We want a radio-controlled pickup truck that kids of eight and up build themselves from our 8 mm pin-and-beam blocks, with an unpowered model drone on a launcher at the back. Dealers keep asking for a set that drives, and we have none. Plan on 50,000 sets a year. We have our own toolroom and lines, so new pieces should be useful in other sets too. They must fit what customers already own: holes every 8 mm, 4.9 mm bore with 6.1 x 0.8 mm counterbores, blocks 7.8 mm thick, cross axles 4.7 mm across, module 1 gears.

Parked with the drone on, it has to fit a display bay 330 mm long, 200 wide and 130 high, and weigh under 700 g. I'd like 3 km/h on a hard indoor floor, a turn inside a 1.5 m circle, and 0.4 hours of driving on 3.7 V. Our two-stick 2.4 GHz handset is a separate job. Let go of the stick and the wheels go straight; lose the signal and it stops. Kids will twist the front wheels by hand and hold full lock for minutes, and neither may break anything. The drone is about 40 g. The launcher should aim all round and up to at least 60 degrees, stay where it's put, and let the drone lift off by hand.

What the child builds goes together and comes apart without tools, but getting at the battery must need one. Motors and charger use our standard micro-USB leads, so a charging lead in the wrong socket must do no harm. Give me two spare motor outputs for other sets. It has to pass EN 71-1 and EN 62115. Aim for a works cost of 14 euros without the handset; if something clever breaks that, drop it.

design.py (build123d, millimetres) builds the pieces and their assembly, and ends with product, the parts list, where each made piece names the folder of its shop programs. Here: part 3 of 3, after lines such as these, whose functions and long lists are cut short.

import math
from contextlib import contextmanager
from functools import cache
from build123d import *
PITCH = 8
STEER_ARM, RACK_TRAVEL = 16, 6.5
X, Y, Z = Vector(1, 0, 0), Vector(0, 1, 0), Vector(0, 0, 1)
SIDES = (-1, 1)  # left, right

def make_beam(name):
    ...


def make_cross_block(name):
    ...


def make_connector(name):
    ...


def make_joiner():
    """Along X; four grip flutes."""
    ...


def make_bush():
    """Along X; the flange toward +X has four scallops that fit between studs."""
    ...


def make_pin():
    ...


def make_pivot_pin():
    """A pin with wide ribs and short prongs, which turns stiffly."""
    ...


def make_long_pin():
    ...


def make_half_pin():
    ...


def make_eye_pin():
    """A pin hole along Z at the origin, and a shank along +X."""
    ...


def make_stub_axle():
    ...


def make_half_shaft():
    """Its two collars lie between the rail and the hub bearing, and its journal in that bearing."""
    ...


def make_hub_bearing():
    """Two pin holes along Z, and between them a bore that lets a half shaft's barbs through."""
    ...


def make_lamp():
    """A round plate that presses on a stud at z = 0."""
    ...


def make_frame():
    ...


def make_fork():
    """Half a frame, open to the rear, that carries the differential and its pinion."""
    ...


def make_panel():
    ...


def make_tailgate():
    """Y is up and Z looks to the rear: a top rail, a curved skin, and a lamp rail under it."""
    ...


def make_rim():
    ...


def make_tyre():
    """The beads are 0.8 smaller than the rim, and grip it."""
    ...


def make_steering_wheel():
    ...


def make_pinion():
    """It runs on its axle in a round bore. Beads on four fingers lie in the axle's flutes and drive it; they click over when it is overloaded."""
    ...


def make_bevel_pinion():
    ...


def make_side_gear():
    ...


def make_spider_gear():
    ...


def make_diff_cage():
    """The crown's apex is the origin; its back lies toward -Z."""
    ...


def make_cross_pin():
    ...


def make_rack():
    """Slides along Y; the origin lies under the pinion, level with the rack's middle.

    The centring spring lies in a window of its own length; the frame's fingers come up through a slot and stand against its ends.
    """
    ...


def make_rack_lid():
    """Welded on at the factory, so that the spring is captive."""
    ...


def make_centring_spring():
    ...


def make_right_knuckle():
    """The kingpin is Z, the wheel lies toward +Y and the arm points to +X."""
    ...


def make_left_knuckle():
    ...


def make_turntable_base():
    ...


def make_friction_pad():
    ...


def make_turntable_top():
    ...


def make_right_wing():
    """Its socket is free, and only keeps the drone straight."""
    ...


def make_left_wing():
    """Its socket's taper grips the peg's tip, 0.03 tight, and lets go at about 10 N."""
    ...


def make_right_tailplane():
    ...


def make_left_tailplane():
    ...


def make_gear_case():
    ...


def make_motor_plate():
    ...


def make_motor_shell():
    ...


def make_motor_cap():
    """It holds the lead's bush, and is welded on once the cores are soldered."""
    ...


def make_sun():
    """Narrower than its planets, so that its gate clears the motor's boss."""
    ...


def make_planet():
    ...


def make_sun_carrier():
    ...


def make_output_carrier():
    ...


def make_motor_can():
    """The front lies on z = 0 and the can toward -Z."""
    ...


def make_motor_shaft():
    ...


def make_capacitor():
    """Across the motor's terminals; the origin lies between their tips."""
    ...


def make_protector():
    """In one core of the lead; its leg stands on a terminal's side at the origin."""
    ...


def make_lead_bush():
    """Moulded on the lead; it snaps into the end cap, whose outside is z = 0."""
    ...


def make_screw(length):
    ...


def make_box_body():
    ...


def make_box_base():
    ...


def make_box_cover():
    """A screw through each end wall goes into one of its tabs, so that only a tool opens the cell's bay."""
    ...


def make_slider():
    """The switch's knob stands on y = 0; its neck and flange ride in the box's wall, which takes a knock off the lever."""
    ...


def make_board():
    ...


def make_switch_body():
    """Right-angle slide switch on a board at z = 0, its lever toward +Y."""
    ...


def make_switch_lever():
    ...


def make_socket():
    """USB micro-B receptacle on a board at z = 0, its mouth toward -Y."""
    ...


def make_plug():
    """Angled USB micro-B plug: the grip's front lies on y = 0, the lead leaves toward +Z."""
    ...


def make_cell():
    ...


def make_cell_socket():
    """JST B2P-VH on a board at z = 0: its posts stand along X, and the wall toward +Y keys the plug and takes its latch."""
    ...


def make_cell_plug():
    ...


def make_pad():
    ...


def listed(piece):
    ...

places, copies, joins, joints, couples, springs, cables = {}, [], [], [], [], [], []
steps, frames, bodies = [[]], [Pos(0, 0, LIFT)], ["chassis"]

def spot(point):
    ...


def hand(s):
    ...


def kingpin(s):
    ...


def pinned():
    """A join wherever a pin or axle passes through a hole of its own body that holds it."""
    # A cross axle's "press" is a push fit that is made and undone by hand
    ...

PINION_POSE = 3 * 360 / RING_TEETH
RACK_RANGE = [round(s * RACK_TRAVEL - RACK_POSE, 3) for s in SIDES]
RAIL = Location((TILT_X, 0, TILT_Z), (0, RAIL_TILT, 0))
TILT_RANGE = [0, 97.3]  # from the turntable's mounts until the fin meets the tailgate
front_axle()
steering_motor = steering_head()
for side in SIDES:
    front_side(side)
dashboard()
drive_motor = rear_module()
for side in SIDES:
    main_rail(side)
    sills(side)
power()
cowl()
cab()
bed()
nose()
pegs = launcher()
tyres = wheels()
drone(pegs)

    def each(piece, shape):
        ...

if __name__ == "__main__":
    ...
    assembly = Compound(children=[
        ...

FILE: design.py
        *each("Beam 3", make_beam("beam 3")),  # Beam 3
        *each("Beam 4", make_beam("beam 4")),  # Beam 4
        *each("Green beam 4", make_beam("beam 4")),  # Green beam 4
        *each("White beam 4", make_beam("beam 4")),  # White beam 4
        *each("Beam 5", make_beam("beam 5")),  # Beam 5
        *each("Green beam 5", make_beam("beam 5")),  # Green beam 5
        *each("Grey beam 5", make_beam("beam 5")),  # Grey beam 5
        *each("Beam 7", make_beam("beam 7")),  # Beam 7
        *each("Green beam 7", make_beam("beam 7")),  # Green beam 7
        *each("Beam 9", make_beam("beam 9")),  # Beam 9
        *each("Green beam 11", make_beam("beam 11")),  # Green beam 11
        *each("White beam 11", make_beam("beam 11")),  # White beam 11
        *each("Beam 13", make_beam("beam 13")),  # Beam 13
        *each("Beam 15", make_beam("beam 15")),  # Beam 15
        *each("Bevel pinion", make_bevel_pinion()),  # Bevel pinion
        *each("Board", make_board()),  # Board
        *each("Box base", make_box_base()),  # Box base
        *each("Box body", make_box_body()),  # Box body
        *each("Box cover", make_box_cover()),  # Box cover
        *each("Box post", make_cross_block("box post")),  # Box post
        *each("Bush", make_bush()),  # Bush
        *each("Green bush", make_bush()),  # Green bush
        *each("Capacitor", make_capacitor()),  # Capacitor
        *each("Cell", make_cell()),  # Cell
        *each("Cell plug", make_cell_plug()),  # Cell plug
        *each("Cell socket", make_cell_socket()),  # Cell socket
        *each("Centring spring", make_centring_spring()),  # Centring spring
        *each("Green corner connector", make_connector("corner connector")),  # Green corner connector
        *each("Cross block 2", make_cross_block("cross block 2")),  # Cross block 2
        *each("Green cross block 2", make_cross_block("cross block 2")),  # Green cross block 2
        *each("Cross block 3", make_cross_block("cross block 3")),  # Cross block 3
        *each("White cross block 3", make_cross_block("cross block 3")),  # White cross block 3
        *each("Cross pin", make_cross_pin()),  # Cross pin
        *each("Diff cage", make_diff_cage()),  # Diff cage
        *each("Grey end connector", make_connector("end connector")),  # Grey end connector
        *each("Black eye pin", make_eye_pin()),  # Black eye pin
        *each("Eye pin", make_eye_pin()),  # Eye pin
        *each("Fin", make_beam("fin")),  # Fin
        *each("Fork", make_fork()),  # Fork
        *each("Frame", make_frame()),  # Frame
        *each("Friction pad", make_friction_pad()),  # Friction pad
        *each("Gear case", make_gear_case()),  # Gear case
        *each("Grey half bush", make_beam("half bush")),  # Grey half bush
        *each("Half pin", make_half_pin()),  # Half pin
        *each("Half shaft", make_half_shaft()),  # Half shaft
        *each("Hub bearing", make_hub_bearing()),  # Hub bearing
        *each("Green joiner", make_joiner()),  # Green joiner
        *each("Light grey joiner", make_joiner()),  # Light grey joiner
        *each("Lamp", make_lamp()),  # Lamp
        *each("Orange lamp", make_lamp()),  # Orange lamp
        *each("Red lamp", make_lamp()),  # Red lamp
        *each("Green large L beam", make_beam("large L beam")),  # Green large L beam
        *each("Large L beam", make_beam("large L beam")),  # Large L beam
        *each("Lead bush", make_lead_bush()),  # Lead bush
        *each("Left knuckle", make_left_knuckle()),  # Left knuckle
        *each("Left tailplane", make_left_tailplane()),  # Left tailplane
        *each("Left wing", make_left_wing()),  # Left wing
        *each("Long pin", make_long_pin()),  # Long pin
        *each("Motor can", make_motor_can()),  # Motor can
        *each("Motor cap", make_motor_cap()),  # Motor cap
        *each("Motor plate", make_motor_plate()),  # Motor plate
        *each("Motor shaft", make_motor_shaft()),  # Motor shaft
        *each("Motor shell", make_motor_shell()),  # Motor shell
        *each("Mudguard", make_beam("mudguard")),  # Mudguard
        *each("Output carrier", make_output_carrier()),  # Output carrier
        *each("Pad", make_pad()),  # Pad
        *each("Panel", make_panel()),  # Panel
        *each("Pin", make_pin()),  # Pin
        *each("Pinion", make_pinion()),  # Pinion
        *each("Pivot pin", make_pivot_pin()),  # Pivot pin
        *each("Planet", make_planet()),  # Planet
        *each("Plug", make_plug()),  # Plug
        *each("Protector", make_protector()),  # Protector
        *each("Rack", make_rack()),  # Rack
        *each("Rack lid", make_rack_lid()),  # Rack lid
        *each("Right knuckle", make_right_knuckle()),  # Right knuckle
        *each("Right tailplane", make_right_tailplane()),  # Right tailplane
        *each("Right wing", make_right_wing()),  # Right wing
        *each("Rim", make_rim()),  # Rim
        *each("Screw", make_screw(9.5)),  # Screw
        *each("Side gear", make_side_gear()),  # Side gear
        *each("Slider", make_slider()),  # Slider
        *each("Green small L beam", make_beam("small L beam")),  # Green small L beam
        *each("Socket", make_socket()),  # Socket
        *each("Spider gear", make_spider_gear()),  # Spider gear
        *each("Grey steering wheel", make_steering_wheel()),  # Grey steering wheel
        *each("Grey straight connector", make_connector("straight connector")),  # Grey straight connector
        *each("Stub axle", make_stub_axle()),  # Stub axle
        *each("Sun", make_sun()),  # Sun
        *each("Sun carrier", make_sun_carrier()),  # Sun carrier
        *each("Switch body", make_switch_body()),  # Switch body
        *each("Switch lever", make_switch_lever()),  # Switch lever
        *each("Tailgate", make_tailgate()),  # Tailgate
        *each("Green thin beam 2", make_beam("thin beam 2")),  # Green thin beam 2
        *each("Grey thin beam 2", make_beam("thin beam 2")),  # Grey thin beam 2
        *each("Thin beam 2", make_beam("thin beam 2")),  # Thin beam 2
        *each("White thin beam 2", make_beam("thin beam 2")),  # White thin beam 2
        *each("Thin beam 3", make_beam("thin beam 3")),  # Thin beam 3
        *each("White thin beam 3", make_beam("thin beam 3")),  # White thin beam 3
        *each("Grey thin beam 4", make_beam("thin beam 4")),  # Grey thin beam 4
        *each("White thin beam 4", make_beam("thin beam 4")),  # White thin beam 4
        *each("White thin beam 5", make_beam("thin beam 5")),  # White thin beam 5
        *each("Turntable base", make_turntable_base()),  # Turntable base
        *each("Turntable top", make_turntable_top()),  # Turntable top
        *each("Tyre", make_tyre()),  # Tyre
    ])

    # Supply: one rail, 3.7 V from the cell through its VH plug and a 4 A fuse; 1 A mean, 3.8 A at most.
    # The switch feeds the controller and the receiver's 3.3 V regulator (30 mA). Port 5 takes 5 V and charges at 0.28 A.
    # Divider R9/R10 tells the controller that the charging lead is in; it then keeps the motors off.
    # Steering motor: transistor bridge Q5 to Q8 (4 A), port 2, forward lead. Drive motor: bridge Q13 to Q16, port 4, rear lead. Each has a PTC fuse.
    # Ports 1 and 3 are spare. On ports 1 to 4 the motor lies between contacts 2+3 and 4+5; contact 1 is open, so a charging lead there does nothing.
    # TVS arrays D1 to D4, one behind each motor port, clamp both its poles to ground.
    # Shunts R6 and R7 tell the controller the steering's current. It swings the wheels over on 1.1 A (6.5 N at the rack) and holds the lock on 0.7 A,
    # under the 0.9 A that the PTC holds; the bridge's duty sets both. When the stick is let go, the spring in the rack brings them straight in about 0.2 s.
    # There is no brake, encoder or stop button: a bridge whose inputs rest shorts its motor. The handset and the controller's program are left out.
    product = {
        "name": "Qihui 8013 radio-controlled block pickup with drone launcher",
        "yearly": 50000,
        "pieces": {piece: listed(piece) for piece in places},
        "bodies": {name: [copy for copy, _, body, _ in copies if body == name] for name in ["chassis", *[j["name"] for j in joints]]},
        "joins": joins + pinned(),
        "joints": joints,
        "couples": couples,
        "springs": springs,
        "loops": [{"between": ["rack", f"{hand(s)} knuckle"], "type": "slot", "at": spot((kingpin(s) * Pos(STEER_ARM, 0, PITCH)).position), "axis": Z, "along": X} for s in SIDES],
        "stops": [
            *[{"joint": "rack", "at": end, "between": ["Rack-1", "Frame-1"]} for end in RACK_RANGE],
            {"joint": "tilt", "at": TILT_RANGE[0], "between": ["Panel-7", "Turntable top-1"]},
            {"joint": "tilt", "at": TILT_RANGE[1], "between": ["Fin-1", "Tailgate-1"]},
        ],
        "drives": [  # 0.7 mN m at best efficiency, 3.7 at stall; 23.04 to 1 at 80%, the bevels 1.4 to 1 at 90%
            {"joint": "rear axle", "by": drive_motor, "rated": 0.016, "peak": 0.085, "speed": 2400},
            {"joint": "steering", "by": steering_motor, "rated": 0.013, "peak": 0.068, "speed": 3300},
        ],
        "tools": [{"on": "Panel-7", "at": spot((RAIL * Pos(-80, 0, 8)).position), "payload_kg": 0.04}],
        "rolls": {"along": -X, "wheels": tyres, "driven_by": "rear axle"},
        "cables": cables,
        "order": steps[0],
        "show": [
            {"move": {"steering": -85}, "seconds": 0.8},
            {"move": {"steering": -PINION_POSE}, "seconds": 0.5},
            {"move": {"rear axle": -540}, "seconds": 1.6},
            {"move": {"tilt": 30, "swivel": 60}, "seconds": 1.2},
            {"move": {"swivel": 0}, "seconds": 0.8},
            {"move": {"drone": 40}, "seconds": 0.8},
        ],
        "spec": {"size": [294, 178, None], "grams": 600, "volts": 3.7, "run_hours": 0.4},
    }
